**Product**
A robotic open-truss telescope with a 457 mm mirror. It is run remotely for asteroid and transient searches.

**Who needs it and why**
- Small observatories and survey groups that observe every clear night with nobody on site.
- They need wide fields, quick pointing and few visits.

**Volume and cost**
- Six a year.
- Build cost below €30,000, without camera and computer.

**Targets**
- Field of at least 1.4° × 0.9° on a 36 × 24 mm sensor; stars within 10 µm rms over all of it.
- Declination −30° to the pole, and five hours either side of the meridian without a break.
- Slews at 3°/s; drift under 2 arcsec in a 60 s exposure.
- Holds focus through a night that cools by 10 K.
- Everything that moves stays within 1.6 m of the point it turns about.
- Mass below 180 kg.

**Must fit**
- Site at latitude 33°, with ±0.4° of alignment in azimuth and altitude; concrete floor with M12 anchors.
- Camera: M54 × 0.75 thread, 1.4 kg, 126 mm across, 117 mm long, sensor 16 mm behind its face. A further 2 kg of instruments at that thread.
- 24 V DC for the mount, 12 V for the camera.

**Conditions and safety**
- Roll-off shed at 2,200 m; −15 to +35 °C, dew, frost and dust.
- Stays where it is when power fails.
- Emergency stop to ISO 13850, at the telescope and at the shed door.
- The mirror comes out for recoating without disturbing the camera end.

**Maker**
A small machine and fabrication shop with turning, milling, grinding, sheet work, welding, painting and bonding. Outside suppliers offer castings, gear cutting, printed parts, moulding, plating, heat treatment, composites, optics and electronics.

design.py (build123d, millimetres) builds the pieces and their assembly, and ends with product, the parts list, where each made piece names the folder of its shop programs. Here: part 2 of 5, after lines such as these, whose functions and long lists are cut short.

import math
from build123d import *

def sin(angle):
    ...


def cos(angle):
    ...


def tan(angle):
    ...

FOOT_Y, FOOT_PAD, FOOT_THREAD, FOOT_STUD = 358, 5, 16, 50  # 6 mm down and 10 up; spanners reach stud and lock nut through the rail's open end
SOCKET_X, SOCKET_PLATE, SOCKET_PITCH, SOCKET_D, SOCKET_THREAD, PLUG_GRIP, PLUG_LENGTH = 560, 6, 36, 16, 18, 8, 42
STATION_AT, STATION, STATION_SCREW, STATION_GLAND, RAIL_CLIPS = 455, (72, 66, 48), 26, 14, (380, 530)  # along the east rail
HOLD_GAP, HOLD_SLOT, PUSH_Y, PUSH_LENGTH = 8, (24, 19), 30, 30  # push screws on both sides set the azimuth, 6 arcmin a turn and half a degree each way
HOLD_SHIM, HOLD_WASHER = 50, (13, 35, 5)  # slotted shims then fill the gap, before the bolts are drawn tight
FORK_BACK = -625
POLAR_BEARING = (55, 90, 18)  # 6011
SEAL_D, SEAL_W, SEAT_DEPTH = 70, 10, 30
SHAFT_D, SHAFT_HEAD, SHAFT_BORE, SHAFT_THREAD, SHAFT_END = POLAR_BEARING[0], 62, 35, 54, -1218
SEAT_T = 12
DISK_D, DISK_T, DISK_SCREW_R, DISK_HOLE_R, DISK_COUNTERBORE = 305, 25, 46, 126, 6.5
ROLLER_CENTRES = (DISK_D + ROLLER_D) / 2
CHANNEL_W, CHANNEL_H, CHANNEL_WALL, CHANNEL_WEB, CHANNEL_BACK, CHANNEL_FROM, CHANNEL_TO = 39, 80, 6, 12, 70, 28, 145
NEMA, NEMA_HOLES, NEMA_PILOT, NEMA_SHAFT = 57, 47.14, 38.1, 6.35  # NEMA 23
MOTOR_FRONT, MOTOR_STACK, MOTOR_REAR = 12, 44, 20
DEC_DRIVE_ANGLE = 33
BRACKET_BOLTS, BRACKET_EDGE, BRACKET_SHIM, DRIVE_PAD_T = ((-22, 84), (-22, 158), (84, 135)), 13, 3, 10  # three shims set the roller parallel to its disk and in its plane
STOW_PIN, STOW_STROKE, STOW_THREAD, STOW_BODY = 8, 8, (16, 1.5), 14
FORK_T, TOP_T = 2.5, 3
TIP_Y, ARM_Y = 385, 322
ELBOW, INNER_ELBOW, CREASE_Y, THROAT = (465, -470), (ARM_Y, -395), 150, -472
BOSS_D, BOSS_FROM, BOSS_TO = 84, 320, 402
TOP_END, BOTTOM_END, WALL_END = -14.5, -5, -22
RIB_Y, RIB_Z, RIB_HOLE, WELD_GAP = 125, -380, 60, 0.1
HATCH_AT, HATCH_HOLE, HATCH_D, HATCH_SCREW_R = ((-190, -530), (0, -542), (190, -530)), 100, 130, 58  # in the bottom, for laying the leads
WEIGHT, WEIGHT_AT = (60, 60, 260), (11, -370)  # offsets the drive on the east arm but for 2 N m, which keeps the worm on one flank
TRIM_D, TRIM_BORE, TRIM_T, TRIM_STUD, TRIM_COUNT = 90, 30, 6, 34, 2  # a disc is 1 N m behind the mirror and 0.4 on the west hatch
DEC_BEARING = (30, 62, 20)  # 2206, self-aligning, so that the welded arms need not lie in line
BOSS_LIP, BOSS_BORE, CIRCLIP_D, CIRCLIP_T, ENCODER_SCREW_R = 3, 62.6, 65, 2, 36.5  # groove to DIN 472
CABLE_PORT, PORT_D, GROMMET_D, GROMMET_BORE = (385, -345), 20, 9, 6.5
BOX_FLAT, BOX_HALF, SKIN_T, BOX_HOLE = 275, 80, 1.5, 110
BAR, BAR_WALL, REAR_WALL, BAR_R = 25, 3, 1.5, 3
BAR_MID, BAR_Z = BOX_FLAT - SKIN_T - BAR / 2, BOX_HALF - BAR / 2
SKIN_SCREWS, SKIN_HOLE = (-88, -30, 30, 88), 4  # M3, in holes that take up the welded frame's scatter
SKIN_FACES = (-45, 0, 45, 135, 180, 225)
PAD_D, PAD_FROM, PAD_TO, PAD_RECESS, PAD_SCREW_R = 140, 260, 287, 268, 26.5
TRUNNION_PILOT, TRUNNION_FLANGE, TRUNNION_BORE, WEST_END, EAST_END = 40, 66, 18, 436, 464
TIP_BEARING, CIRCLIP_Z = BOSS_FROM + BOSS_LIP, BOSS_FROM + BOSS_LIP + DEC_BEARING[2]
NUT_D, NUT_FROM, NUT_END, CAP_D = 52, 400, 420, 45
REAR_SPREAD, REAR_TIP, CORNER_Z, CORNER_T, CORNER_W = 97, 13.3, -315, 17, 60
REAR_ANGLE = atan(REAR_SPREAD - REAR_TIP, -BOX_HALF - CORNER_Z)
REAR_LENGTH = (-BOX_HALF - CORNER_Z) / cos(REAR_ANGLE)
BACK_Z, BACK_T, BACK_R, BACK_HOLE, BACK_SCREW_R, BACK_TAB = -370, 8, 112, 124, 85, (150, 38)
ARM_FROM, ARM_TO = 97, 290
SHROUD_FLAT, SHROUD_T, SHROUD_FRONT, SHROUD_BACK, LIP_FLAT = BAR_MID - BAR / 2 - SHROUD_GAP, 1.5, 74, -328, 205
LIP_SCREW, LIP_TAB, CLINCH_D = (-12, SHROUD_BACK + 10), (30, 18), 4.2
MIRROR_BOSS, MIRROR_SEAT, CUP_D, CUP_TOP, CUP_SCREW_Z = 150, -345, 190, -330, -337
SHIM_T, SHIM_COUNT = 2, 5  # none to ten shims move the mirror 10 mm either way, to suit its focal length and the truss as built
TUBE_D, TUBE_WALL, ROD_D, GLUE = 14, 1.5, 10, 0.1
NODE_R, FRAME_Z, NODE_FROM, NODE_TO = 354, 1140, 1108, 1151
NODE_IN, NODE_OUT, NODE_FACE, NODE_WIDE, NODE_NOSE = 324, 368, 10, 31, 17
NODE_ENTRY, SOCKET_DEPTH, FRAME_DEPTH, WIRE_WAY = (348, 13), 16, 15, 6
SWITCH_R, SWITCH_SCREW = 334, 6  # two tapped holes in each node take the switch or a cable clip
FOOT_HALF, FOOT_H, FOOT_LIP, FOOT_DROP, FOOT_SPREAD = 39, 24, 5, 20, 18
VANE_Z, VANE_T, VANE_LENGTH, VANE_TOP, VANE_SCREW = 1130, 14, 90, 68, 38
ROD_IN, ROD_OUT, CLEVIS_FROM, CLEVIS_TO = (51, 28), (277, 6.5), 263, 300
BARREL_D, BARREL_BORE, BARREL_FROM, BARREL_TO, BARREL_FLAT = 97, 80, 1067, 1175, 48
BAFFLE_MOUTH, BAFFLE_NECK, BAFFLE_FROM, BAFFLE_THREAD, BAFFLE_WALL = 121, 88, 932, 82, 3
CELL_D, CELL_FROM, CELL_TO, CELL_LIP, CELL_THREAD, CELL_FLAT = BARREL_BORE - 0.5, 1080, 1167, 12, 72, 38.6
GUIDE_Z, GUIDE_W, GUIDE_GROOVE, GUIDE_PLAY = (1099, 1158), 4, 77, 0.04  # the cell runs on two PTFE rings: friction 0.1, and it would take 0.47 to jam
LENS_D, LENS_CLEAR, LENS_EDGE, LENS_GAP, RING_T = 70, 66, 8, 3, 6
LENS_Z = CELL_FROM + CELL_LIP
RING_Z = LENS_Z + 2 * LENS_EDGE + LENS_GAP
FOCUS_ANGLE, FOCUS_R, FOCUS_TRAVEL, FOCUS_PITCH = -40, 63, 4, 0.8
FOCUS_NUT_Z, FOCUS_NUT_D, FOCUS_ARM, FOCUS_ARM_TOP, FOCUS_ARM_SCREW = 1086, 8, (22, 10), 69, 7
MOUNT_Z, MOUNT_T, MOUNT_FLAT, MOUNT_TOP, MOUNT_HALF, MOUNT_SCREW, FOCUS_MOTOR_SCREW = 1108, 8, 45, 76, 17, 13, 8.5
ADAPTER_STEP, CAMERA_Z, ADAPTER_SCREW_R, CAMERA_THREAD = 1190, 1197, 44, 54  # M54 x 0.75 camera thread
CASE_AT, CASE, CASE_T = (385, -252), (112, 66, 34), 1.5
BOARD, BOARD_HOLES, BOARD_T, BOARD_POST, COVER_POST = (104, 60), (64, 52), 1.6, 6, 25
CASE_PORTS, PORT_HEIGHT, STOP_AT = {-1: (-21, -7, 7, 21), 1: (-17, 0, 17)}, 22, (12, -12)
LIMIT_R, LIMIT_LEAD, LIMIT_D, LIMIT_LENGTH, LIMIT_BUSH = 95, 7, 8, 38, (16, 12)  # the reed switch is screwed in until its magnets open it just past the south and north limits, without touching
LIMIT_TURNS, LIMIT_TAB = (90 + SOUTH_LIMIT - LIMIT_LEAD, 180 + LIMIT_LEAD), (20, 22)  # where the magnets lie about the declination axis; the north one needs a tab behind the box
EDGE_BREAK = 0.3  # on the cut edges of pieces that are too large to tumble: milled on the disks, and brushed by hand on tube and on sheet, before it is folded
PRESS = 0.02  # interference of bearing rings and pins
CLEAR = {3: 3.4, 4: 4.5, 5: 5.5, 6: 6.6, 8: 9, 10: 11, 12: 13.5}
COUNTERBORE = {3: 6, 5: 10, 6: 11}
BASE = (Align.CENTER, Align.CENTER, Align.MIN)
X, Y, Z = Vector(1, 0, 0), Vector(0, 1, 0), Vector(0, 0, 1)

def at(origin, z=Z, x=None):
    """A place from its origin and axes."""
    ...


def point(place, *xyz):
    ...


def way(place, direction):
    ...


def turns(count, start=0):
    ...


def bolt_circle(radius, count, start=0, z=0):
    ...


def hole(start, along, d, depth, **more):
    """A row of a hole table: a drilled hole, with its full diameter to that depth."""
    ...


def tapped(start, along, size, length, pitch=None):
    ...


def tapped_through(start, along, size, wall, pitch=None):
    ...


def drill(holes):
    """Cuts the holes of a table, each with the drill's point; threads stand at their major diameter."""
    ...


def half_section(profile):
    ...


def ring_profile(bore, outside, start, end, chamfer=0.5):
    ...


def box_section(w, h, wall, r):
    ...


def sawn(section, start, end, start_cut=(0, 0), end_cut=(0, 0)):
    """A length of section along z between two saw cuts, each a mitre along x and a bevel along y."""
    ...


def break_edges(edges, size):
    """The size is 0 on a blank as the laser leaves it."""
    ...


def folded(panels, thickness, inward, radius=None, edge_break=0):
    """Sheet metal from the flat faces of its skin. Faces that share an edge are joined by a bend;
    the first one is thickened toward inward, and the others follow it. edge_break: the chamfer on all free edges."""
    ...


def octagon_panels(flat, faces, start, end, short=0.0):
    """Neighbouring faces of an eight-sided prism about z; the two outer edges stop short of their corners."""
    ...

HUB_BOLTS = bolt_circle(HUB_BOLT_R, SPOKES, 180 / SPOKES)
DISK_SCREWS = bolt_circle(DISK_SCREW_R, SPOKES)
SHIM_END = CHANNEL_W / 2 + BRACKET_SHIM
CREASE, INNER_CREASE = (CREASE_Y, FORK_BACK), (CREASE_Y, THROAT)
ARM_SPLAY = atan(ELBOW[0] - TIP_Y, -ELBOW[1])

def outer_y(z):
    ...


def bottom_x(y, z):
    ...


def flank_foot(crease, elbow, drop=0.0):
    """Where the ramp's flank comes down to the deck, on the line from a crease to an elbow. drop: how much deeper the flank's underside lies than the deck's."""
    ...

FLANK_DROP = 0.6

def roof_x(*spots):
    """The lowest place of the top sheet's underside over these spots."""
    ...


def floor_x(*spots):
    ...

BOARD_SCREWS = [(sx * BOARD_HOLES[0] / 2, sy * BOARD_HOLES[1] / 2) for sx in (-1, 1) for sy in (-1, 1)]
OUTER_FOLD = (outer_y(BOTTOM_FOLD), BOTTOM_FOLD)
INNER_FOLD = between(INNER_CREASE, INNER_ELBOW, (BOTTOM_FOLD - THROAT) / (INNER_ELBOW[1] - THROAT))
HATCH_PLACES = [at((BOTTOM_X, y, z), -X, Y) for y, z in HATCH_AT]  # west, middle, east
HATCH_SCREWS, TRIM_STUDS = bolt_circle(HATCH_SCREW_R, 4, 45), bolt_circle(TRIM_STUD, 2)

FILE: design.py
FORK_BOTTOM_HOLES = [tapped_through(point(place, p), X, 3, FORK_T) for place in HATCH_PLACES for p in HATCH_SCREWS]


def make_fork_bottom(edge_break=EDGE_BREAK):
    half = [CREASE, ELBOW, OUTER_FOLD, INNER_FOLD, INNER_CREASE]
    middle = half + [(-y, z) for y, z in reversed(half)]
    arm = [OUTER_FOLD, (outer_y(BOTTOM_END), BOTTOM_END), (ARM_Y, BOTTOM_END), INNER_ELBOW, INNER_FOLD]
    with BuildPart() as bottom:
        folded([[(bottom_x(y, z), side * y, z) for y, z in outline] for outline, side in ((middle, 1), (arm, 1), (arm, -1))], FORK_T, X, edge_break=edge_break)
        with Locations(*HATCH_PLACES):
            Hole(HATCH_HOLE / 2, 2 * FORK_T)
        break_edges(bottom.edges(Select.LAST).filter_by(GeomType.CIRCLE), edge_break)
        drill(FORK_BOTTOM_HOLES)
    return bottom.part


def make_hatch(studs=()):
    with BuildPart() as hatch:
        with BuildSketch():
            Circle(HATCH_D / 2)
            for spots, size in ((HATCH_SCREWS, 3), (studs, 6)):
                for spot in spots:
                    with Locations(spot):
                        Circle(CLEAR[size] / 2, mode=Mode.SUBTRACT)
        extrude(amount=FORK_T)
    return hatch.part


def make_trim_hatch():
    return make_hatch(TRIM_STUDS)


def make_trim_weight():
    with BuildPart() as weight:
        with BuildSketch():
            Circle(TRIM_D / 2)
            Circle(TRIM_BORE / 2, mode=Mode.SUBTRACT)
            with Locations(*TRIM_STUDS):
                Circle(CLEAR[6] / 2, mode=Mode.SUBTRACT)
        extrude(amount=TRIM_T)
    return weight.part


def fork_wall(corners, top_kinks, bottom_kinks, inward, edge_break):
    """A wall between bottom and top along half an outline and its mirror image; the kinks are where its edges turn within a face."""
    def near(y, z):
        return [(y + 1.9 * dy, z + dz) for dy in (-1, 1) for dz in (0, inward * FORK_T)]

    crease = corners[0]
    runs = [((-crease[0], crease[1]), crease, None, None, 1)] + [(*run, side) for side in (1, -1) for run in zip(corners, corners[1:], top_kinks, bottom_kinks)]
    panels = [[(roof_x(*near(*p)), side * p[0], p[1]) for p in (a, top, b) if p] + [(floor_x(*near(*p)), side * p[0], p[1]) for p in (b, bottom, a) if p] for a, b, top, bottom, side in runs]
    folded(panels, FORK_T, Z * inward, edge_break=edge_break)


def make_fork_back(edge_break=EDGE_BREAK):
    with BuildPart() as back:
        fork_wall([CREASE, ELBOW, (outer_y(WALL_END), WALL_END)], [flank_foot(CREASE, ELBOW, FLANK_DROP), None], [None, OUTER_FOLD], 1, edge_break)
        with Locations(*[at((0, side * outer_y(-WELD_GAP), -WELD_GAP), (0, side, tan(ARM_SPLAY))) for side in (-1, 1)]):
            Hole(BOSS_D / 2 + 0.6, 2 * FORK_T)
        with BuildSketch(Plane.XY.offset(FORK_BACK)):
            Circle(SHAFT_HEAD / 2 + 1)
            with Locations(*HUB_BOLTS):
                Circle(CLEAR[12] / 2)
        extrude(amount=FORK_T, mode=Mode.SUBTRACT)
    return back.part


LIMIT_PLACE = at((0, -ARM_Y, -LIMIT_R), Y, X)
DEC_DRIVE = Rot(0, -DEC_DRIVE_ANGLE, 0) * at((0, PAD_TO + DISK_T / 2, -ROLLER_CENTRES), Y, -Z)


def make_fork_inner(edge_break=EDGE_BREAK):
    with BuildPart() as inner:
        fork_wall([INNER_CREASE, INNER_ELBOW, (ARM_Y, WALL_END)], [flank_foot(INNER_CREASE, INNER_ELBOW, FLANK_DROP), None], [INNER_FOLD, None], -1, edge_break)
        with Locations(Rot(90, 0, 0)):
            Hole(BOSS_D / 2 + WELD_GAP, TIP_Y)
        with Locations(LIMIT_PLACE, *[DEC_DRIVE * Pos(x, y, SHIM_END) for x, y in BRACKET_BOLTS]):
            Hole(CLEAR[8] / 2, 2 * FORK_T)
    return inner.part


SWITCH_BUSH_HOLES = [tapped_through((0, 0, LIMIT_BUSH[1]), -Z, LIMIT_D, LIMIT_BUSH[1])]


def make_switch_bush():
    with BuildPart() as bush:
        Cylinder(LIMIT_BUSH[0] / 2, LIMIT_BUSH[1], align=BASE)
        drill(SWITCH_BUSH_HOLES)
    return bush.part


def make_rib(outline, centre):
    with BuildPart() as rib:
        with BuildSketch() as sketch:
            add(Face(Wire.make_polygon(outline)))
            chamfer(sketch.vertices(), 8)
            with Locations(centre):
                Circle(RIB_HOLE / 2, mode=Mode.SUBTRACT)
        extrude(amount=FORK_T / 2, both=True)
    return rib.part


MIDDLE_RIB_HOLE, ARM_RIB_HOLE = (0, (FORK_BACK + THROAT) / 2), (-20, CABLE_PORT[0])


def make_middle_rib():
    ends = (FORK_BACK + FORK_T, THROAT - FORK_T)
    return make_rib([(floor_x((RIB_Y, z)), z) for z in ends] + [(roof_x((RIB_Y, z)), z) for z in ends[::-1]], MIDDLE_RIB_HOLE)


def make_arm_rib():
    spot = (ARM_Y, RIB_Z + FORK_T / 2)
    low, high, inner, outer = floor_x(spot), roof_x(spot), ARM_Y + FORK_T, outer_y(spot[1]) - FORK_T / cos(ARM_SPLAY) - WELD_GAP
    return make_rib([(low, inner), (high, inner), (high, outer), (low, outer)], ARM_RIB_HOLE)


FORK_SEAT_HOLES = [tapped_through(p, Z, 12, SEAT_T) for p in HUB_BOLTS]


def make_fork_seat():
    """A thick plate behind the hub, which leads the fork's bending moment into back, bottom and ribs."""
    spot = (0, FORK_BACK + FORK_T + SEAT_T)
    with BuildPart() as seat:
        with BuildSketch():
            with Locations(((floor_x(spot) + roof_x(spot)) / 2, 0)):
                RectangleRounded(roof_x(spot) - floor_x(spot), 2 * (RIB_Y - WELD_GAP) - FORK_T, 10)
            Circle(SHAFT_HEAD / 2 + 0.2, mode=Mode.SUBTRACT)
        extrude(amount=SEAT_T)
        drill(FORK_SEAT_HOLES)
    return seat.part


def make_balance_weight():
    with BuildPart() as weight:
        Box(*WEIGHT, align=BASE)
    return weight.part


TIP_SEAT, GROOVE_W = DEC_BEARING[1] - PRESS, CIRCLIP_T + 0.2


def boss_profile(stock=0.0):
    """The bearing goes in from the outer end, onto a lip. stock: what is left on each side of its seat until after welding."""
    seat, lip, groove_end = TIP_SEAT - 2 * stock, DEC_BEARING[1] - 6, CIRCLIP_Z + GROOVE_W
    return [(lip, BOSS_FROM, 0.5), (BOSS_D, BOSS_FROM, 1), (BOSS_D, BOSS_TO, 1), (BOSS_BORE, BOSS_TO, 1), (BOSS_BORE, groove_end), (CIRCLIP_D, groove_end), (CIRCLIP_D, CIRCLIP_Z),
            (seat, CIRCLIP_Z), (seat, TIP_BEARING), (lip, TIP_BEARING)]


ENCODER_SCREWS = bolt_circle(ENCODER_SCREW_R, 3, 60, BOSS_TO)
EAST_BOSS_HOLES = [tapped(p, -Z, 4, 10) for p in ENCODER_SCREWS]


def make_west_boss():
    with BuildPart() as boss:
        revolve(half_section(boss_profile()), Axis.Z)
    return boss.part


def make_east_boss():
    with BuildPart() as boss:
        revolve(half_section(boss_profile()), Axis.Z)
        drill(EAST_BOSS_HOLES)
    return boss.part


STOP_D = 16
TRAY_HOLES = [hole((x, y, CASE_T), -Z, CLEAR[3], CASE_T + 1) for x, y in BOARD_SCREWS]
TRAY_PORTS = [at((side * CASE[0] / 2, y, PORT_HEIGHT), X * side, Y * side) for side, ports in CASE_PORTS.items() for y in ports]


def port_outline(width):
    """A U about a port, open at the tray's rim."""
    with BuildSketch() as outline:
        Circle(width / 2)
        Rectangle(width, CASE[2] - PORT_HEIGHT, align=(Align.CENTER, Align.MIN))
    return outline.sketch


def make_driver_tray():
    """Its corners close but for the bend reliefs, which drain it. The leads are laid in from above, with their plugs on."""
    half_l, half_w, notch = CASE[0] / 2, CASE[1] / 2, 2 * CASE_T + 0.5

    def wall(root, reach):
        half = [(root, 0), (root, notch), (reach, notch), (reach, CASE[2])]
        return [(-root, 0), *half, *[(-u, z) for u, z in half[:0:-1]]]

    ends = [[(x, y, z) for y, z in wall(half_w - notch, half_w - CASE_T - 0.2)] for x in (-half_l, half_l)]
    sides = [[(x, y, z) for x, z in wall(half_l - notch, half_l)] for y in (-half_w, half_w)]
    floor = [ends[0][1], ends[0][0], sides[0][0], sides[0][1], ends[1][0], ends[1][1], sides[1][1], sides[1][0]]
    with BuildPart() as tray:
        folded([floor, *ends, *sides], CASE_T, Z)
        drill(TRAY_HOLES)
        for port in TRAY_PORTS:
            extrude(port * port_outline(GROMMET_D), amount=CASE_T, both=True, mode=Mode.SUBTRACT)
    return tray.part


def make_driver_cover():
    with BuildPart() as cover:
        with BuildSketch():
            RectangleRounded(*CASE[:2], 3)
            with Locations(*BOARD_SCREWS):
                Circle(CLEAR[3] / 2, mode=Mode.SUBTRACT)
            with Locations(STOP_AT):
                Circle(STOP_D / 2 + 0.1, mode=Mode.SUBTRACT)
        extrude(amount=CASE_T)
    return cover.part


def make_driver_board():
    with BuildPart() as board:
        with BuildSketch():
            Rectangle(*BOARD)
            with Locations(*BOARD_SCREWS):
                Circle(1.6, mode=Mode.SUBTRACT)
        extrude(amount=BOARD_T)
    return board.part


# ================================================================ mirror box
BAR_SECTION, REAR_SECTION = (BAR, BAR, BAR_WALL, BAR_R), (BAR, BAR, REAR_WALL, BAR_R)
BAR_HALF = BAR_MID * tan(22.5)
FRAME_BAR_HOLES = [tapped_through((BAR / 2, 0, z), -X, 3, BAR_WALL) for z in SKIN_SCREWS] + [tapped_through((-BAR / 2, 0, 0), X, 3, BAR_WALL)]
INSERT_D, WIRE_HOLE = 12, 10  # for the screw of a truss foot and the leads in its tubes
FOOT_BAR_HOLES = FRAME_BAR_HOLES + [hole((0, -BAR / 2, z), Y, d, BAR + 1) for z, d in ((-FOOT_SPREAD, WIRE_HOLE), (0, INSERT_D + 0.2), (FOOT_SPREAD, WIRE_HOLE))]
FOOT_INSERT_HOLES = [tapped_through((0, 0, BAR), -Z, 6, BAR)]


def make_bar(holes):
    with BuildPart() as bar:
        sawn(box_section(*BAR_SECTION), -BAR_HALF, BAR_HALF, (-22.5, 0), (22.5, 0))
        drill(holes)
    return bar.part


def make_frame_bar():
    return make_bar(FRAME_BAR_HOLES)


def make_foot_bar():
    return make_bar(FOOT_BAR_HOLES)


def make_side_bar():
    return make_bar([])


def make_foot_insert():
    with BuildPart() as insert:
        Cylinder(INSERT_D / 2, BAR, align=BASE)
        drill(FOOT_INSERT_HOLES)
    return insert.part


SKIN_SHORT = SKIN_T * tan(22.5) + 0.1


def make_box_skin(edge_break=EDGE_BREAK):
    with BuildPart() as skin:
        folded(octagon_panels(BOX_FLAT, SKIN_FACES[:3], -BOX_HALF, BOX_HALF, SKIN_SHORT), SKIN_T, -X, 2, edge_break)
        for angle in SKIN_FACES[:3]:
            with BuildSketch(Rot(0, 0, angle) * at((BOX_FLAT, 0, 0), X, Y)):
                Circle(BOX_HOLE / 2)
                with Locations(*[(y, z) for y in SKIN_SCREWS for z in (-BAR_Z, BAR_Z)]):
                    Circle(SKIN_HOLE / 2)
            extrude(amount=-SKIN_T, mode=Mode.SUBTRACT)
        break_edges([edge for edge in skin.edges().filter_by(GeomType.CIRCLE) if math.isclose(edge.radius, BOX_HOLE / 2)], edge_break)
    return skin.part


PAD_SPIGOT = 2 * (BOX_HALF - BAR)


def make_side_plate(edge_break=EDGE_BREAK):
    with BuildPart() as plate:
        with BuildSketch():
            Rectangle(2 * (BOX_FLAT * tan(22.5) - SKIN_SHORT), 2 * BOX_HALF)
            with Locations((LIMIT_R * sin(LIMIT_TURNS[1]), -BOX_HALF)):
                Rectangle(LIMIT_TAB[0], 2 * LIMIT_TAB[1])  # for the north limit's magnet; both plates are cut alike
            Circle(PAD_SPIGOT / 2 + 0.6, mode=Mode.SUBTRACT)
        extrude(amount=SKIN_T)
        break_edges(plate.edges().filter_by(Plane.XY), edge_break)
    return plate.part


PAD_POCKET = TRUNNION_FLANGE + 1


def pad_profile(pilot, stock=0.0):
    """pilot: the height of the spigot that centres the drive disk. stock: what is left on face, spigot, bore and flange seat until after welding."""
    face, seat, spigot, bore = PAD_TO + stock, PAD_RECESS - stock, SHAFT_D + 2 * stock, TRUNNION_PILOT - 2 * stock
    front = [(spigot, face), (spigot, face + pilot, 0.5 + 2 * stock)] if pilot else []
    return [(PAD_POCKET, PAD_FROM, 1), (PAD_SPIGOT, PAD_FROM, 1), (PAD_SPIGOT, BOX_FLAT), (PAD_D, BOX_FLAT, 0.5), (PAD_D, face, 1 + stock), *front,
            (bore, face + pilot, 1 + 2 * stock), (bore, seat, 1 + 2 * stock), (PAD_POCKET, seat)]


DISK_PILOT = 6
TRUNNION_SCREWS = bolt_circle(PAD_SCREW_R, 4, 45, PAD_RECESS)
WEST_PAD_HOLES = [tapped(p, Z, 6, 12) for p in TRUNNION_SCREWS]
EAST_PAD_HOLES = WEST_PAD_HOLES + [tapped(p + Z * PAD_TO, -Z, 6, 14) for p in DISK_SCREWS]


def make_west_pad():
    with BuildPart() as pad:
        revolve(half_section(pad_profile(0)), Axis.Z)
        drill(WEST_PAD_HOLES)
    return pad.part


def make_east_pad():
    with BuildPart() as pad:
        revolve(half_section(pad_profile(DISK_PILOT)), Axis.Z)
        drill(EAST_PAD_HOLES)
    return pad.part


TRUNNION_FROM = PAD_RECESS - 6


def trunnion_profile(shoulder, ground_to, end, stock=0.0):
    """stock: what the grinder takes off the journal's diameter."""
    pilot, journal = TRUNNION_PILOT - 0.03, DEC_BEARING[0] + stock
    tip = [(journal, ground_to - 1), (DEC_BEARING[0], ground_to), (DEC_BEARING[0], end, 1.2)] if stock and ground_to < end else [(journal, end, 1.2 + stock / 2)]
    return [(TRUNNION_BORE, TRUNNION_FROM, 1), (TRUNNION_FLANGE, TRUNNION_FROM, 0.5), (TRUNNION_FLANGE, PAD_RECESS, 0.5), (pilot, PAD_RECESS), (pilot, shoulder, 0.5),
            (journal, shoulder), *tip, (TRUNNION_BORE, end, 1)]


WEST_JOURNAL = (TIP_BEARING, NUT_FROM - 2, WEST_END)
EAST_JOURNAL = (TIP_BEARING - 2.5, EAST_END, EAST_END)  # it floats in its bearing
TRUNNION_HOLES = [hole(p - Z * 6, Z, CLEAR[6], 8) for p in TRUNNION_SCREWS]


def make_trunnion(journal):
    with BuildPart() as trunnion:
        revolve(half_section(trunnion_profile(*journal)), Axis.Z)
        drill(TRUNNION_HOLES)
    return trunnion.part


def make_west_trunnion():
    return make_trunnion(WEST_JOURNAL)


def make_east_trunnion():
    return make_trunnion(EAST_JOURNAL)


SPACER_BORE, SPACER_FLANGE = DEC_BEARING[0] + 0.1, BOSS_BORE - 1.6
TRUNNION_SPACER = [(SPACER_BORE, CIRCLIP_Z, 0.5), (39, CIRCLIP_Z, 0.5), (39, NUT_FROM - 3), (SPACER_FLANGE, NUT_FROM - 3, 0.5), (SPACER_FLANGE, NUT_FROM, 0.5), (SPACER_BORE, NUT_FROM, 0.5)]


def make_trunnion_spacer():
    """The nut clamps the west bearing through it; its flange keeps dust out of the boss."""
    with BuildPart() as spacer:
        revolve(half_section(TRUNNION_SPACER), Axis.Z)
    return spacer.part


TRUNNION_NUT = [(DEC_BEARING[0], NUT_FROM), (39, NUT_FROM), (39, NUT_FROM + 3), (NUT_D, NUT_FROM + 3, 1), (NUT_D, NUT_END, 1), (DEC_BEARING[0], NUT_END)]
TRUNNION_CAP = [(DEC_BEARING[0], NUT_END), (CAP_D, NUT_END, 0.5), (CAP_D, WEST_END, 2), (DEC_BEARING[0], WEST_END)]  # jams the nut
TRUNNION_THREAD = (DEC_BEARING[0], 1.5)
TRUNNION_SCREWED, NUT_SCREWED, CAP_SCREWED = (True, *TRUNNION_THREAD, NUT_FROM - 1, WEST_END), (False, *TRUNNION_THREAD, NUT_FROM, NUT_END), (False, *TRUNNION_THREAD, NUT_END, WEST_END)
TRUNNION_NUT_HOLES = [hole((side * NUT_D / 2, 0, NUT_END - 8), -X * side, 5, 5) for side in (-1, 1)]
TRUNNION_CAP_HOLES = [hole((side * CAP_D / 2, 0, NUT_END + 7), -X * side, 4, 3.5) for side in (-1, 1)]


def make_trunnion_nut():
    with BuildPart() as nut:
        revolve(half_section(TRUNNION_NUT), Axis.Z)
        drill(TRUNNION_NUT_HOLES)
    return nut.part


def make_trunnion_cap():
    with BuildPart() as cap:
        revolve(half_section(TRUNNION_CAP), Axis.Z)
        drill(TRUNNION_CAP_HOLES)
    return cap.part


REAR_STRUT_HOLES = [hole((0, -BAR / 2, REAR_LENGTH / 2), Y, 4, 4)]


def make_rear_strut():
    with BuildPart() as strut:
        sawn(box_section(*REAR_SECTION), 0, REAR_LENGTH, (0, REAR_ANGLE), (0, REAR_ANGLE))
        drill(REAR_STRUT_HOLES)
    return strut.part


# Each collimation bolt is locked by one nut against its arm and one against its corner block; it sets the mirror 2 mm either way.
CORNER_HOLES = [tapped_through((0, 0, 0), Z, 10, CORNER_T)]


def make_corner_block():
    with BuildPart() as block:
        Box(BAR, CORNER_W, CORNER_T, align=BASE)
        drill(CORNER_HOLES)
    return block.part


SLEEVE_D = 16  # keeps the collimation bolt from crushing the arm
REAR_ARM_HOLES = [hole((BAR / 2, 0, BAR_MID), -X, SLEEVE_D + 0.2, BAR + 1)]


def make_rear_arm():
    with BuildPart() as arm:
        sawn(box_section(*BAR_SECTION), ARM_FROM, ARM_TO)
        drill(REAR_ARM_HOLES)
    return arm.part


def make_arm_sleeve():
    with BuildPart() as sleeve:
        with BuildSketch():
            Circle(SLEEVE_D / 2)
            Circle(CLEAR[10] / 2, mode=Mode.SUBTRACT)
        extrude(amount=BAR)
    return sleeve.part


BACK_SCREWS = bolt_circle(BACK_SCREW_R, 4)


def make_back_plate():
    with BuildPart() as plate:
        with BuildSketch() as sketch:
            Circle(BACK_R)
            for angle in (45, 135):
                RectangleRounded(2 * BACK_TAB[0], BACK_TAB[1], 6, rotation=angle)
            fillet([v for v in sketch.vertices() if abs(math.hypot(v.X, v.Y) - BACK_R) < 0.01 and abs(v.Y) > 1], 15)
            Circle(BACK_HOLE / 2, mode=Mode.SUBTRACT)
            with Locations(*BACK_SCREWS):
                Circle(CLEAR[8] / 2, mode=Mode.SUBTRACT)
        extrude(amount=BACK_T)
    return plate.part


CUP_BORE = MIRROR_BOSS + 3  # filled with silicone, so that frost doesn't shrink the cup onto the glass
CUP_BACK, CUP_FLOOR, CUP_SPIGOT, CUP_VENT = BACK_Z + SHIM_COUNT * SHIM_T, MIRROR_SEAT - 4, 24, 50
MIRROR_CUP = [(CUP_VENT, CUP_BACK, 1), (BACK_HOLE - 10, CUP_BACK), (BACK_HOLE - 10, CUP_BACK - CUP_SPIGOT, 1), (BACK_HOLE - 0.6, CUP_BACK - CUP_SPIGOT, 0.5), (BACK_HOLE - 0.6, CUP_BACK), (CUP_D, CUP_BACK, 1),
              (CUP_D, CUP_TOP, 1), (CUP_BORE, CUP_TOP, 1), (CUP_BORE, MIRROR_SEAT), (BACK_HOLE, MIRROR_SEAT, 1), (BACK_HOLE, CUP_FLOOR), (CUP_VENT, CUP_FLOOR, 1)]
MIRROR_CUP_HOLES = [tapped_through(p + Z * CUP_BACK, Z, 8, CUP_TOP - CUP_BACK) for p in BACK_SCREWS] + [tapped_through(p + Z * CUP_FLOOR, -Z, 6, CUP_FLOOR - CUP_BACK) for p in TRIM_STUDS]
MIRROR_CUP_HOLES += [tapped_through(point(t, CUP_D / 2, 0, CUP_SCREW_Z), way(t, -X), 6, (CUP_D - CUP_BORE) / 2) for t in turns(3, 15)]


def make_mirror_shim():
    with BuildPart() as shim:
        with BuildSketch():
            Circle(CUP_D / 2)
            Circle(MIRROR_BOSS / 2, mode=Mode.SUBTRACT)
            with Locations(*BACK_SCREWS):
                Circle(CLEAR[8] / 2, mode=Mode.SUBTRACT)
        extrude(amount=SHIM_T)
    return shim.part


def make_mirror_cup():
    with BuildPart() as cup:
        revolve(half_section(MIRROR_CUP), Axis.Z)
        drill(MIRROR_CUP_HOLES)
    return cup.part


LIP_SPOTS = [turn * at((SHROUD_FLAT, *LIP_SCREW), X) for turn in turns(4)]


def make_shroud_half(edge_break=EDGE_BREAK):
    faces = (-90, *SKIN_FACES[:3], 90)
    with BuildPart() as shroud:
        folded(octagon_panels(SHROUD_FLAT, faces, SHROUD_BACK, SHROUD_FRONT, SHROUD_FLAT * tan(22.5)), SHROUD_T, Y, 2, edge_break)
        with Locations(*[Rot(0, 0, a) * at((SHROUD_FLAT, 0, z), X) for a in SKIN_FACES[:3] for z in (-BAR_Z, BAR_Z)], *LIP_SPOTS[:2]):
            Hole(SKIN_HOLE / 2, 2 * SHROUD_T)
    return shroud.part


def make_shroud_lip(edge_break=EDGE_BREAK):
    """Four tabs stand inside the shroud. Unscrewed, the lip lies on the rear arms and leaves by the back with the mirror."""
    (width, height), z, tab_flat, corner, relief = LIP_TAB, SHROUD_BACK - SHROUD_T, SHROUD_FLAT - SHROUD_T, SHROUD_FLAT * tan(22.5), 2
    y0, y1, root = LIP_SCREW[0] - width / 2, LIP_SCREW[0] + width / 2, tab_flat - 3 * SHROUD_T
    side = [(SHROUD_FLAT, -corner), (SHROUD_FLAT, y0 - relief), (root, y0 - relief), (root, y0), (tab_flat, y0), (tab_flat, y1), (root, y1), (root, y1 + relief), (SHROUD_FLAT, y1 + relief), (SHROUD_FLAT, corner)]
    tabs = [[point(turn, tab_flat, y, z + rise) for y, rise in ((y0, 0), (y1, 0), (y1, height), (y0, height))] for turn in turns(4)]
    with BuildPart() as lip:
        folded([[point(turn, x, y, z) for turn in turns(4) for x, y in side], *tabs], SHROUD_T, Z, edge_break=edge_break)
        with BuildSketch(Plane.XY.offset(z)) as opening:
            RegularPolygon(LIP_FLAT, 8, major_radius=False, rotation=22.5)
            fillet(opening.vertices(), 2 + SHROUD_T)
        extrude(amount=SHROUD_T, mode=Mode.SUBTRACT)
        break_edges(lip.edges(Select.LAST).filter_by(Plane.XY), edge_break)
        with Locations(*LIP_SPOTS):
            Hole(CLINCH_D / 2, 3 * SHROUD_T)
    return lip.part


# ================================================================ truss
def truss_line(side):
    """From a foot on the face at 45 degrees up into the node on its side."""
    foot = point(Rot(0, 0, 45), BAR_MID, side * FOOT_SPREAD, BOX_HALF)
    node = point(Rot(0, 0, 45 + side * 45), NODE_ENTRY[0], -side * NODE_ENTRY[1], NODE_FROM)
    return foot, node, (node - foot).normalized()


TUBE_START = 4
TUBE_LENGTH = round((truss_line(1)[1] - truss_line(1)[0]).length + SOCKET_DEPTH - TUBE_START - 1)
FRAME_START = (NODE_R - NODE_IN + NODE_FACE) * cos(45) - FRAME_DEPTH + 0.5
FRAME_LENGTH = round(NODE_R / cos(45) - 2 * FRAME_START)
NODE_SHOULDER = NODE_IN + NODE_WIDE - NODE_FACE
NODE_HOLES = [hole((NODE_OUT, 0, VANE_Z), -X, CLEAR[6], NODE_OUT - NODE_IN + 1)]
for side in (-1, 1):
    up, along = way(Rot(0, 0, -45 - side * 45), truss_line(side)[2]), Vector(cos(45), -side * sin(45))
    entry = Vector(NODE_ENTRY[0], -side * NODE_ENTRY[1], NODE_FROM)
    NODE_HOLES += [hole(entry - up * 2, up, TUBE_D + GLUE, SOCKET_DEPTH + 2), hole(entry, up, WIRE_WAY, NODE_TO - NODE_FROM + 4),
                   hole(Vector(NODE_R, 0, FRAME_Z) - along * (FRAME_START + FRAME_DEPTH - 0.5), along, TUBE_D + GLUE, FRAME_DEPTH)]
NODE_HOLES += [tapped((SWITCH_R, y, NODE_TO), -Z, 3, 7) for y in (-SWITCH_SCREW, SWITCH_SCREW)]


def node_outline():
    half = [(NODE_IN, NODE_FACE), (NODE_SHOULDER, NODE_WIDE), (NODE_OUT - NODE_WIDE + NODE_NOSE, NODE_WIDE), (NODE_OUT, NODE_NOSE)]
    with BuildSketch() as outline:
        Polygon(*[(x, -y) for x, y in half], *half[::-1], align=None)
        fillet(outline.vertices(), 2)
    return outline.sketch


def make_node():
    with BuildPart() as node:
        extrude(Pos(0, 0, NODE_FROM) * node_outline(), amount=NODE_TO - NODE_FROM, dir=Z)
        drill(NODE_HOLES)
    return node.part


FOOT_IN, FOOT_OUT, FOOT_TOP = BAR_MID - BAR / 2, BOX_FLAT + FOOT_LIP, BOX_HALF + FOOT_H
TRUSS_FOOT_HOLES = [hole((BAR_MID, 0, FOOT_TOP), -Z, CLEAR[6], FOOT_H + 1)] + [hole((FOOT_OUT, y, BAR_Z), -X, SKIN_HOLE, FOOT_LIP + 1) for y in SKIN_SCREWS[1:3]]
for side in (-1, 1):
    up = way(Rot(0, 0, -45), truss_line(side)[2])
    TRUSS_FOOT_HOLES += [hole(Vector(BAR_MID, side * FOOT_SPREAD, BOX_HALF) + up * (FOOT_H + 3), -up, TUBE_D + GLUE, FOOT_H + 6)]


def foot_outline():
    with BuildSketch() as outline:
        with Locations(((FOOT_IN + FOOT_OUT) / 2, 0)):
            RectangleRounded(FOOT_OUT - FOOT_IN, 2 * FOOT_HALF, 3)
    return outline.sketch


def make_truss_foot():
    with BuildPart() as foot:
        extrude(Pos(0, 0, FOOT_TOP) * foot_outline(), amount=FOOT_H + FOOT_DROP, dir=-Z)
        with Locations((BOX_FLAT, 0, BOX_HALF)):
            Box(2 * BAR, 3 * FOOT_HALF, 2 * FOOT_DROP, align=(Align.MAX, Align.CENTER, Align.MAX), mode=Mode.SUBTRACT)
        drill(TRUSS_FOOT_HOLES)
    return foot.part


def rod_line(side, x):
    """Where a spider rod passes radius x, and its way outward; z is measured from the vane's middle."""
    inner, outer = (Vector(r, 0, side * z) for r, z in (ROD_IN, ROD_OUT))
    return inner + (outer - inner) * ((x - inner.X) / (outer.X - inner.X)), (outer - inner).normalized()


ROD_LENGTH = round(math.dist(ROD_IN, ROD_OUT) - 1)
VANE_BAR_HOLES = [hole(rod_line(side, VANE_TOP)[0], -rod_line(side, VANE_TOP)[1], ROD_D + GLUE, VANE_TOP - BARREL_FLAT + 2) for side in (-1, 1)]
VANE_BAR_HOLES += [hole((VANE_TOP, 0, z), -X, CLEAR[4], VANE_TOP - BARREL_FLAT + 1) for z in (-VANE_SCREW, VANE_SCREW)]
CLEVIS_HOLES = [hole(*rod_line(side, CLEVIS_FROM), ROD_D + GLUE, ROD_OUT[0] - CLEVIS_FROM) for side in (-1, 1)] + [tapped((CLEVIS_TO, 0, 0), -X, 6, 13)]


def vane_bar_outline():
    with BuildSketch() as outline:
        with Locations(((BARREL_FLAT + VANE_TOP) / 2, 0)):
            RectangleRounded(VANE_TOP - BARREL_FLAT, VANE_LENGTH, 2)
    return outline.sketch


def make_vane_bar():
    with BuildPart() as bar:
        extrude(Plane.XZ * vane_bar_outline(), amount=VANE_T / 2, both=True)
        drill(VANE_BAR_HOLES)
    return bar.part


def clevis_outline():
    half = [(CLEVIS_FROM, 16), (ROD_OUT[0] + 4, 14), (CLEVIS_TO, 7)]
    with BuildSketch() as outline:
        Polygon(*[(x, -y) for x, y in half], *half[::-1], align=None)
        fillet(outline.vertices(), 1.5)
    return outline.sketch


def make_clevis():
    with BuildPart() as clevis:
        extrude(Plane.XZ * clevis_outline(), amount=VANE_T / 2, both=True)
        drill(CLEVIS_HOLES)
    return clevis.part


# ================================================================ head: barrel, baffle, corrector and focuser
FOCUS = Rot(0, 0, FOCUS_ANGLE)
BAFFLE_GRIP, BAFFLE_BORE = 7, 73
BARREL = [(BAFFLE_THREAD, BARREL_FROM), (BARREL_D, BARREL_FROM, 1), (BARREL_D, BARREL_TO, 0.5), (BARREL_BORE, BARREL_TO, 0.5), (BARREL_BORE, BARREL_FROM + 11), (BAFFLE_THREAD - 1, BARREL_FROM + 10.5),
          (BAFFLE_THREAD - 1, BARREL_FROM + BAFFLE_GRIP + 1), (BAFFLE_THREAD, BARREL_FROM + BAFFLE_GRIP + 1)]
BARREL_SCREWED, BAFFLE_SCREWED = (False, BAFFLE_THREAD, 1, BARREL_FROM, BARREL_FROM + BAFFLE_GRIP + 1), (True, BAFFLE_THREAD, 1, BARREL_FROM + 2, BARREL_FROM + BAFFLE_GRIP)
ADAPTER_SCREWS = bolt_circle(ADAPTER_SCREW_R, 4, 45)
BARREL_HOLES = [tapped_through(point(t, BARREL_FLAT, 0, VANE_Z + z), way(t, -X), 4, BARREL_FLAT - BARREL_BORE / 2) for t in turns(4) for z in (-VANE_SCREW, VANE_SCREW)]
BARREL_HOLES += [tapped_through(point(FOCUS, MOUNT_FLAT, y, MOUNT_Z + MOUNT_T / 2), way(FOCUS, -X), 3, 8) for y in (-MOUNT_SCREW, MOUNT_SCREW)]
BARREL_HOLES += [tapped(p + Z * BARREL_TO, -Z, 3, 8) for p in ADAPTER_SCREWS]
FOCUS_SLOT, SLOT_R, MOUNT_PAD = (FOCUS_ARM[0] + 0.2, FOCUS_ARM[1] + 2 * FOCUS_TRAVEL), 3.5, MOUNT_T + 2


def focus_slot_outline():
    with BuildSketch() as outline:
        RectangleRounded(*FOCUS_SLOT, SLOT_R)
    return outline.sketch


def make_barrel():
    with BuildPart() as barrel:
        revolve(half_section(BARREL), Axis.Z)
        with Locations(*[t * Pos(BARREL_FLAT, 0, BARREL_FROM) for t in turns(4)]):
            Box(5, BARREL_BORE, BARREL_TO - BARREL_FROM, align=(Align.MIN, Align.CENTER, Align.MIN), mode=Mode.SUBTRACT)
        with Locations(FOCUS * Pos(MOUNT_FLAT, 0, MOUNT_Z + MOUNT_T / 2)):
            Box(10, BARREL_BORE, MOUNT_PAD, align=(Align.MIN, Align.CENTER, Align.CENTER), mode=Mode.SUBTRACT)
        extrude(FOCUS * at((0, 0, FOCUS_NUT_Z), X, Y) * focus_slot_outline(), amount=BARREL_D, mode=Mode.SUBTRACT)
        drill(BARREL_HOLES)
    return barrel.part


BAFFLE = [(BAFFLE_MOUTH - 2 * BAFFLE_WALL, BAFFLE_FROM, 0.5), (BAFFLE_MOUTH, BAFFLE_FROM, 0.5), (BAFFLE_MOUTH, BAFFLE_FROM + 10), (BAFFLE_NECK, BARREL_FROM - 10), (BAFFLE_NECK, BARREL_FROM), (BAFFLE_THREAD - 2, BARREL_FROM),
          (BAFFLE_THREAD - 2, BARREL_FROM + 2), (BAFFLE_THREAD, BARREL_FROM + 2), (BAFFLE_THREAD, BARREL_FROM + BAFFLE_GRIP, 0.7), (BAFFLE_BORE, BARREL_FROM + BAFFLE_GRIP), (BAFFLE_BORE, BARREL_FROM - 2),
          (BAFFLE_NECK - 2 * BAFFLE_WALL, BARREL_FROM - 10), (BAFFLE_MOUTH - 2 * BAFFLE_WALL, BAFFLE_FROM + 10)]

def make_baffle():
    with BuildPart() as baffle:
        revolve(half_section(BAFFLE), Axis.Z)
    return baffle.part


LENS_SEAT = LENS_D + 0.1
CELL_THREAD_END = RING_Z + 2 * RING_T
GUIDE_GROOVES = [corner for z in GUIDE_Z for corner in ((CELL_D, z), (GUIDE_GROOVE, z), (GUIDE_GROOVE, z + GUIDE_W), (CELL_D, z + GUIDE_W))]
LENS_CELL = [(LENS_CLEAR, CELL_FROM, 0.5), (CELL_D, CELL_FROM, 0.5), *GUIDE_GROOVES, (CELL_D, CELL_TO, 0.5), (CELL_THREAD + 1, CELL_TO, 0.5), (CELL_THREAD + 1, CELL_THREAD_END), (CELL_THREAD, CELL_THREAD_END),
             (CELL_THREAD, RING_Z - 1), (CELL_THREAD - 1, RING_Z - 1), (CELL_THREAD - 1, RING_Z - 3.5), (LENS_SEAT, RING_Z - 4), (LENS_SEAT, LENS_Z), (LENS_CLEAR, LENS_Z)]
CELL_SCREWED, RING_SCREWED = (False, CELL_THREAD, 1, RING_Z - 1, CELL_THREAD_END), (True, CELL_THREAD, 1, 0, RING_T)
LENS_CELL_HOLES = [tapped_through((CELL_FLAT, y, FOCUS_NUT_Z), -X, 3, 7) for y in (-FOCUS_ARM_SCREW, FOCUS_ARM_SCREW)]


def make_lens_cell():
    with BuildPart() as cell:
        revolve(half_section(LENS_CELL), Axis.Z)
        with Locations((CELL_FLAT, 0, CELL_FROM)):
            Box(5, CELL_D, CELL_LIP, align=(Align.MIN, Align.CENTER, Align.MIN), mode=Mode.SUBTRACT)
        drill(LENS_CELL_HOLES)
    return cell.part


LENS_SPACER = ring_profile(LENS_CLEAR, LENS_D, 0, LENS_GAP, 0.3)
LENS_RING = [(64, 0, 0.3), (CELL_THREAD, 0, 0.7), (CELL_THREAD, RING_T, 0.7), (64, RING_T, 0.3)]
LENS_RING_HOLES = [hole((x, 0, RING_T), -Z, 1.5, 3) for x in (-33.8, 33.8)]  # for the pin spanner


def make_lens_spacer():
    with BuildPart() as spacer:
        revolve(half_section(LENS_SPACER), Axis.Z)
    return spacer.part


def make_lens_ring():
    with BuildPart() as ring:
        revolve(half_section(LENS_RING), Axis.Z)
        drill(LENS_RING_HOLES)
    return ring.part


FOCUS_ARM_HOLES = [hole((FOCUS_R, 0, FOCUS_ARM[1] / 2), -Z, FOCUS_NUT_D, FOCUS_ARM[1] + 1)]
FOCUS_ARM_HOLES += [hole((FOCUS_ARM_TOP, y, 0), -X, CLEAR[3], FOCUS_ARM_TOP - CELL_FLAT + 1) for y in (-FOCUS_ARM_SCREW, FOCUS_ARM_SCREW)]


def focus_arm_outline():
    with BuildSketch() as outline:
        RectangleRounded(*FOCUS_ARM, SLOT_R)
    return outline.sketch


def make_focus_arm():
    with BuildPart() as arm:
        extrude(Plane.YZ.offset(CELL_FLAT) * focus_arm_outline(), amount=FOCUS_ARM_TOP - CELL_FLAT)
        drill(FOCUS_ARM_HOLES)
    return arm.part


FOCUS_MOUNT_HOLES = [hole((FOCUS_R, y, MOUNT_T), -Z, d, MOUNT_T + 1) for y, d in ((0, 6), (-FOCUS_MOTOR_SCREW, CLEAR[3]), (FOCUS_MOTOR_SCREW, CLEAR[3]))]
FOCUS_MOUNT_HOLES += [hole((MOUNT_TOP, y, MOUNT_T / 2), -X, CLEAR[3], MOUNT_TOP - MOUNT_FLAT + 1) for y in (-MOUNT_SCREW, MOUNT_SCREW)]


def focus_mount_outline():
    with BuildSketch() as outline:
        with Locations(((MOUNT_FLAT + MOUNT_TOP) / 2, 0)):
            RectangleRounded(MOUNT_TOP - MOUNT_FLAT, 2 * MOUNT_HALF, 1)
    return outline.sketch


def make_focus_mount():
    with BuildPart() as mount:
        extrude(focus_mount_outline(), amount=MOUNT_T)
        drill(FOCUS_MOUNT_HOLES)
    return mount.part


CAMERA_GRIP, CAMERA_PITCH, ADAPTER_HEAD = 6, 0.75, BARREL_TO + 10
ADAPTER_SCREWED = (True, CAMERA_THREAD, CAMERA_PITCH, CAMERA_Z + 2, CAMERA_Z + CAMERA_GRIP)
ADAPTER = [(72, BARREL_TO - 3, 0.5), (BARREL_BORE - 0.05, BARREL_TO - 3, 0.5), (BARREL_BORE - 0.05, BARREL_TO), (BARREL_D, BARREL_TO, 0.5), (BARREL_D, ADAPTER_STEP, 0.5), (BARREL_BORE, ADAPTER_STEP), (BARREL_BORE, CAMERA_Z, 0.5),
           (CAMERA_THREAD - 1.5, CAMERA_Z), (CAMERA_THREAD - 1.5, CAMERA_Z + 2), (CAMERA_THREAD, CAMERA_Z + 2), (CAMERA_THREAD, CAMERA_Z + CAMERA_GRIP, 0.5), (48, CAMERA_Z + CAMERA_GRIP), (48, CAMERA_Z - 4), (72, BARREL_TO + 4)]


def make_camera_adapter():
    with BuildPart() as adapter:
        revolve(half_section(ADAPTER), Axis.Z)
        with Locations(*[p + Z * ADAPTER_STEP for p in ADAPTER_SCREWS]):
            CounterBoreHole(CLEAR[3] / 2, COUNTERBORE[3] / 2, ADAPTER_STEP - ADAPTER_HEAD)
    return adapter.part


# ================================================================ bought parts
CAP_HEAD = {3: (5.5, 2.5), 4: (7, 3), 5: (8.5, 4), 6: (10, 5), 8: (13, 6)}  # ISO 4762: head, key
BUTTON_HEAD = {3: (5.7, 1.65, 2), 5: (9.5, 2.75, 3)}  # ISO 7380: head, height, key
HEXAGON = {5: (8, 3.5), 6: (10, 4), 8: (13, 5.3), 10: (16, 6.4), 12: (18, 7.5), 16: (24, 10)}  # ISO 4017: across flats, head height


def hexagon(across, z=0):
    with BuildSketch(Plane.XY.offset(z)) as sketch:
        RegularPolygon(across / 2, 6, major_radius=False)
    return sketch.sketch


def make_cap_screw(d, length):
    head, key = CAP_HEAD[d]
    with BuildPart() as screw:
        revolve(half_section([(0, -length), (d, -length, 0.1 * d), (d, 0), (head, 0), (head, d, 0.08 * d), (0, d)]), Axis.Z)
        extrude(hexagon(key, d), amount=-0.55 * d, mode=Mode.SUBTRACT)
    return screw.part


def make_button_screw(d, length):
    head, height, key = BUTTON_HEAD[d]
    with BuildPart() as screw:
        revolve(half_section([(0, -length), (d, -length, 0.1 * d), (d, 0), (head, 0), (head, 0.15 * height), (0.8 * head, 0.65 * height), (0.45 * head, height), (0, height)]), Axis.Z)
        extrude(hexagon(key, height), amount=-0.6 * height, mode=Mode.SUBTRACT)
    return screw.part


def make_set_screw(d, length):
    with BuildPart() as screw:
        revolve(half_section([(0, -length), (d, -length, 0.6), (d, 0), (0, 0)]), Axis.Z)
        extrude(hexagon(d / 2), amount=-0.39 * length, mode=Mode.SUBTRACT)
    return screw.part


def make_hex_bolt(d, length):
    across, height = HEXAGON[d]
    with BuildPart() as bolt:
        revolve(half_section([(0, -length), (d, -length, 0.6), (d, 0), (0, 0)]), Axis.Z)
        extrude(hexagon(across), amount=height)
    return bolt.part


def make_nut(d, height):
    with BuildPart() as nut:
        extrude(hexagon(HEXAGON[d][0]), amount=height)
        Hole(d / 2)
    return nut.part


def make_ring(bore, outside, height):
    """A washer, dowel sleeve or length of tube."""
    with BuildPart() as ring:
        Cylinder(outside / 2, height, align=BASE)
        Hole(bore / 2)
    return ring.part


def make_dowel(d, length):
    """ISO 8735: an M6 thread draws it out when the drive is changed."""
    with BuildPart() as dowel:
        revolve(half_section([(6, 0), (d, 0, 1), (d, length, 1), (0, length), (0, 10), (6, 10)]), Axis.Z)
    return dowel.part


def make_pin(d, length, chamfer):
    """A dowel, a magnet, or the threaded barrel of a reed or Hall switch."""
    with BuildPart() as pin:
        revolve(half_section([(0, 0), (d, 0, chamfer), (d, length, chamfer), (0, length)]), Axis.Z)
    return pin.part


def make_rod(d, length):
    with BuildPart() as rod:
        revolve(half_section([(0, -length), (d, -length, 0.6), (d, 0, 0.6), (0, 0)]), Axis.Z)
    return rod.part


def make_split_ring(bore, outside, height, gap):
    """A retaining ring or a guide ring."""
    with BuildPart() as ring:
        with BuildSketch():
            Circle(outside / 2)
            Circle(bore / 2, mode=Mode.SUBTRACT)
            Rectangle(gap, outside, align=(Align.CENTER, Align.MIN), mode=Mode.SUBTRACT)
        extrude(amount=height)
    return ring.part


def make_shim_pack():
    """It is dropped over its bolt, along -y."""
    with BuildPart() as pack:
        with BuildSketch():
            RectangleRounded(HOLD_SHIM, HOLD_SHIM, 4)
            with Locations((0, -HOLD_SHIM / 2)):
                SlotCenterToCenter(HOLD_SHIM, HOLD_WASHER[0], rotation=90, mode=Mode.SUBTRACT)
        extrude(amount=HOLD_GAP)
    return pack.part


def make_clinch_nut():
    with BuildPart() as nut:
        revolve(half_section([(3, -0.9), (CLINCH_D, -0.9), (CLINCH_D, 0), (6.3, 0), (6.3, 1.5), (3, 1.5)]), Axis.Z)
    return nut.part


def make_bearing_rings(bore, outside, width):
    race = bore + 0.32 * (outside - bore)
    rings = []
    for profile in ([(bore, 0, 0.6), (race, 0), (race, width), (bore, width, 0.6)], [(race + 0.6, 0), (outside, 0, 0.6), (outside, width, 0.6), (race + 0.6, width)]):
        with BuildPart() as ring:
            revolve(half_section(profile), Axis.Z)
        rings.append(ring.part)
    return rings


def make_shaft_seal():
    outside = POLAR_BEARING[1]
    with BuildPart() as seal:
        revolve(half_section([(SEAL_D + 3, 0), (outside, 0, 0.5), (outside, SEAL_W, 0.5), (outside - 4, SEAL_W), (outside - 4, 2.5), (SEAL_D + 6, 2.5), (SEAL_D + 4, 8), (SEAL_D, 7), (SEAL_D, 6)]), Axis.Z)
    return seal.part


def make_levelling_foot():
    with BuildPart() as foot:
        revolve(half_section([(0, 0), (46, 0), (46, FOOT_PAD, 2), (FOOT_THREAD, FOOT_PAD), (FOOT_THREAD, FOOT_PAD + FOOT_STUD, 1), (0, FOOT_PAD + FOOT_STUD)]), Axis.Z)
        extrude(hexagon(10, FOOT_PAD + FOOT_STUD), amount=10)
    return foot.part


def make_socket():
    """A sealed coupler, which takes a plug on each side."""
    with BuildPart() as socket:
        revolve(half_section([(0, 7 - SOCKET_THREAD), (12, 7 - SOCKET_THREAD), (12, -SOCKET_THREAD), (SOCKET_D, -SOCKET_THREAD, 0.5), (SOCKET_D, 0), (21, 0), (21, 2), (SOCKET_D, 2), (SOCKET_D, 8, 0.5),
                              (12, 8), (12, 1), (0, 1)]), Axis.Z)
        with Locations((6, 0, 1), (6, 0, -SOCKET_THREAD)):
            Box(2, 2, 7, align=BASE)  # keys
    return socket.part


def make_base_plug():
    with BuildPart() as plug:
        revolve(half_section([(SOCKET_D, 0), (20, 0, 1), (20, 14, 1), (17, 14), (17, 28), (10, PLUG_LENGTH), (0, PLUG_LENGTH), (0, PLUG_GRIP), (SOCKET_D, PLUG_GRIP)]), Axis.Z)
    return plug.part


STATION_SOLE, GLAND_END, GLAND_Z = 6, STATION[1] / 2 + 18, 22


def make_stop_station():
    with BuildPart() as station:
        with BuildSketch():
            RectangleRounded(*STATION[:2], 8)
        extrude(amount=STATION[2])
        chamfer(station.edges().group_by(Axis.Z)[-1], 2)
        with Locations(*[(x, 0, STATION[2]) for x in (-STATION_SCREW, STATION_SCREW)]):
            CounterBoreHole(CLEAR[3] / 2, 4, STATION[2] - STATION_SOLE)
        with Locations(*[at((x, GLAND_END, GLAND_Z), -Y) for x in (-STATION_GLAND, STATION_GLAND)]):
            Cylinder(7.5, GLAND_END - STATION[1] / 2, align=BASE)  # glands
    return station.part


def make_station_button():
    with BuildPart() as button:
        revolve(half_section([(0, 0), (28, 0), (28, 6), (20, 6), (20, 14), (40, 14), (40, 25, 5), (0, 25)]), Axis.Z)
    return button.part


def make_cable_hook():
    with BuildPart() as hook:
        with BuildSketch(Plane.YZ):
            Polygon((-8, 0), (26, 0), (26, 24), (4, 30), (4, 27), (23, 22), (23, 2), (-8, 2), align=None)
        extrude(amount=10, both=True)
        Hole(CLEAR[5] / 2, 3)
    return hook.part


def make_shaft_bush():
    with BuildPart() as bush:
        revolve(half_section([(SHAFT_BORE - 6, -12, 1), (SHAFT_BORE, -12, 0.5), (SHAFT_BORE, 0), (SHAFT_BORE + 6, 0), (SHAFT_BORE + 6, 2, 0.5), (SHAFT_BORE - 6, 2, 1.5)]), Axis.Z)
    return bush.part


def make_stow_body():
    """An indexing plunger, about the face that it is screwed against. A quarter turn of the knob keeps the pin drawn."""
    with BuildPart() as body:
        revolve(half_section([(0, -CHANNEL_WALL), (STOW_THREAD[0], -CHANNEL_WALL, 0.8), (STOW_THREAD[0], STOW_BODY, 1), (0, STOW_BODY)]), Axis.Z)
        extrude(hexagon(19), amount=8)
        Hole(STOW_PIN / 2 + 0.02)
    return body.part


def make_stow_pin():
    knob = STOW_BODY + STOW_STROKE
    with BuildPart() as pin:
        revolve(half_section([(0, -CHANNEL_WALL), (STOW_PIN, -CHANNEL_WALL, 1), (STOW_PIN, knob), (16, knob), (16, knob + 6), (25, knob + 10), (25, knob + 16, 2), (0, knob + 16)]), Axis.Z)
    return pin.part


def make_grommet(seat, bore, wall):
    with BuildPart() as grommet:
        revolve(half_section([(bore, -wall - 1.5), (seat + 2, -wall - 1.5, 0.7), (seat + 2, -wall), (seat, -wall), (seat, 0), (seat + 3, 0), (seat + 3, 1.5, 0.7), (bore, 1.5)]), Axis.Z)
    return grommet.part


def make_tray_grommet():
    """It slides down into its port and fills it; the cover keeps it there."""
    with BuildPart() as grommet:
        for width, z in ((GROMMET_D + 2, -2 * CASE_T), (GROMMET_D, -CASE_T), (GROMMET_D + 3, 0)):
            extrude(Pos(0, 0, z) * port_outline(width), amount=CASE_T, dir=Z)
        Hole(GROMMET_BORE / 2)
    return grommet.part


def make_standoff(height):
    with BuildPart() as standoff:
        extrude(hexagon(5.5), amount=height)
        with Locations((0, 0, -5)):
            Cylinder(1.5, 5, align=BASE)
        with Locations((0, 0, height)):
            Hole(1.5, min(height - 1, 8))
    return standoff.part


def d_section(d, flat):
    with BuildSketch() as sketch:
        Circle(d / 2)
        with Locations((flat, 0)):
            Rectangle(d, d, align=(Align.MIN, Align.CENTER), mode=Mode.SUBTRACT)
    return sketch.sketch


NEMA_SCREWS = [(sx * NEMA_HOLES / 2, sy * NEMA_HOLES / 2) for sx in (-1, 1) for sy in (-1, 1)]
NEMA_FLANGE, MOTOR_SHAFT, MOTOR_FLAT = 5, 20, 2.7
MOTOR_LENGTH = MOTOR_FRONT + MOTOR_STACK + MOTOR_REAR
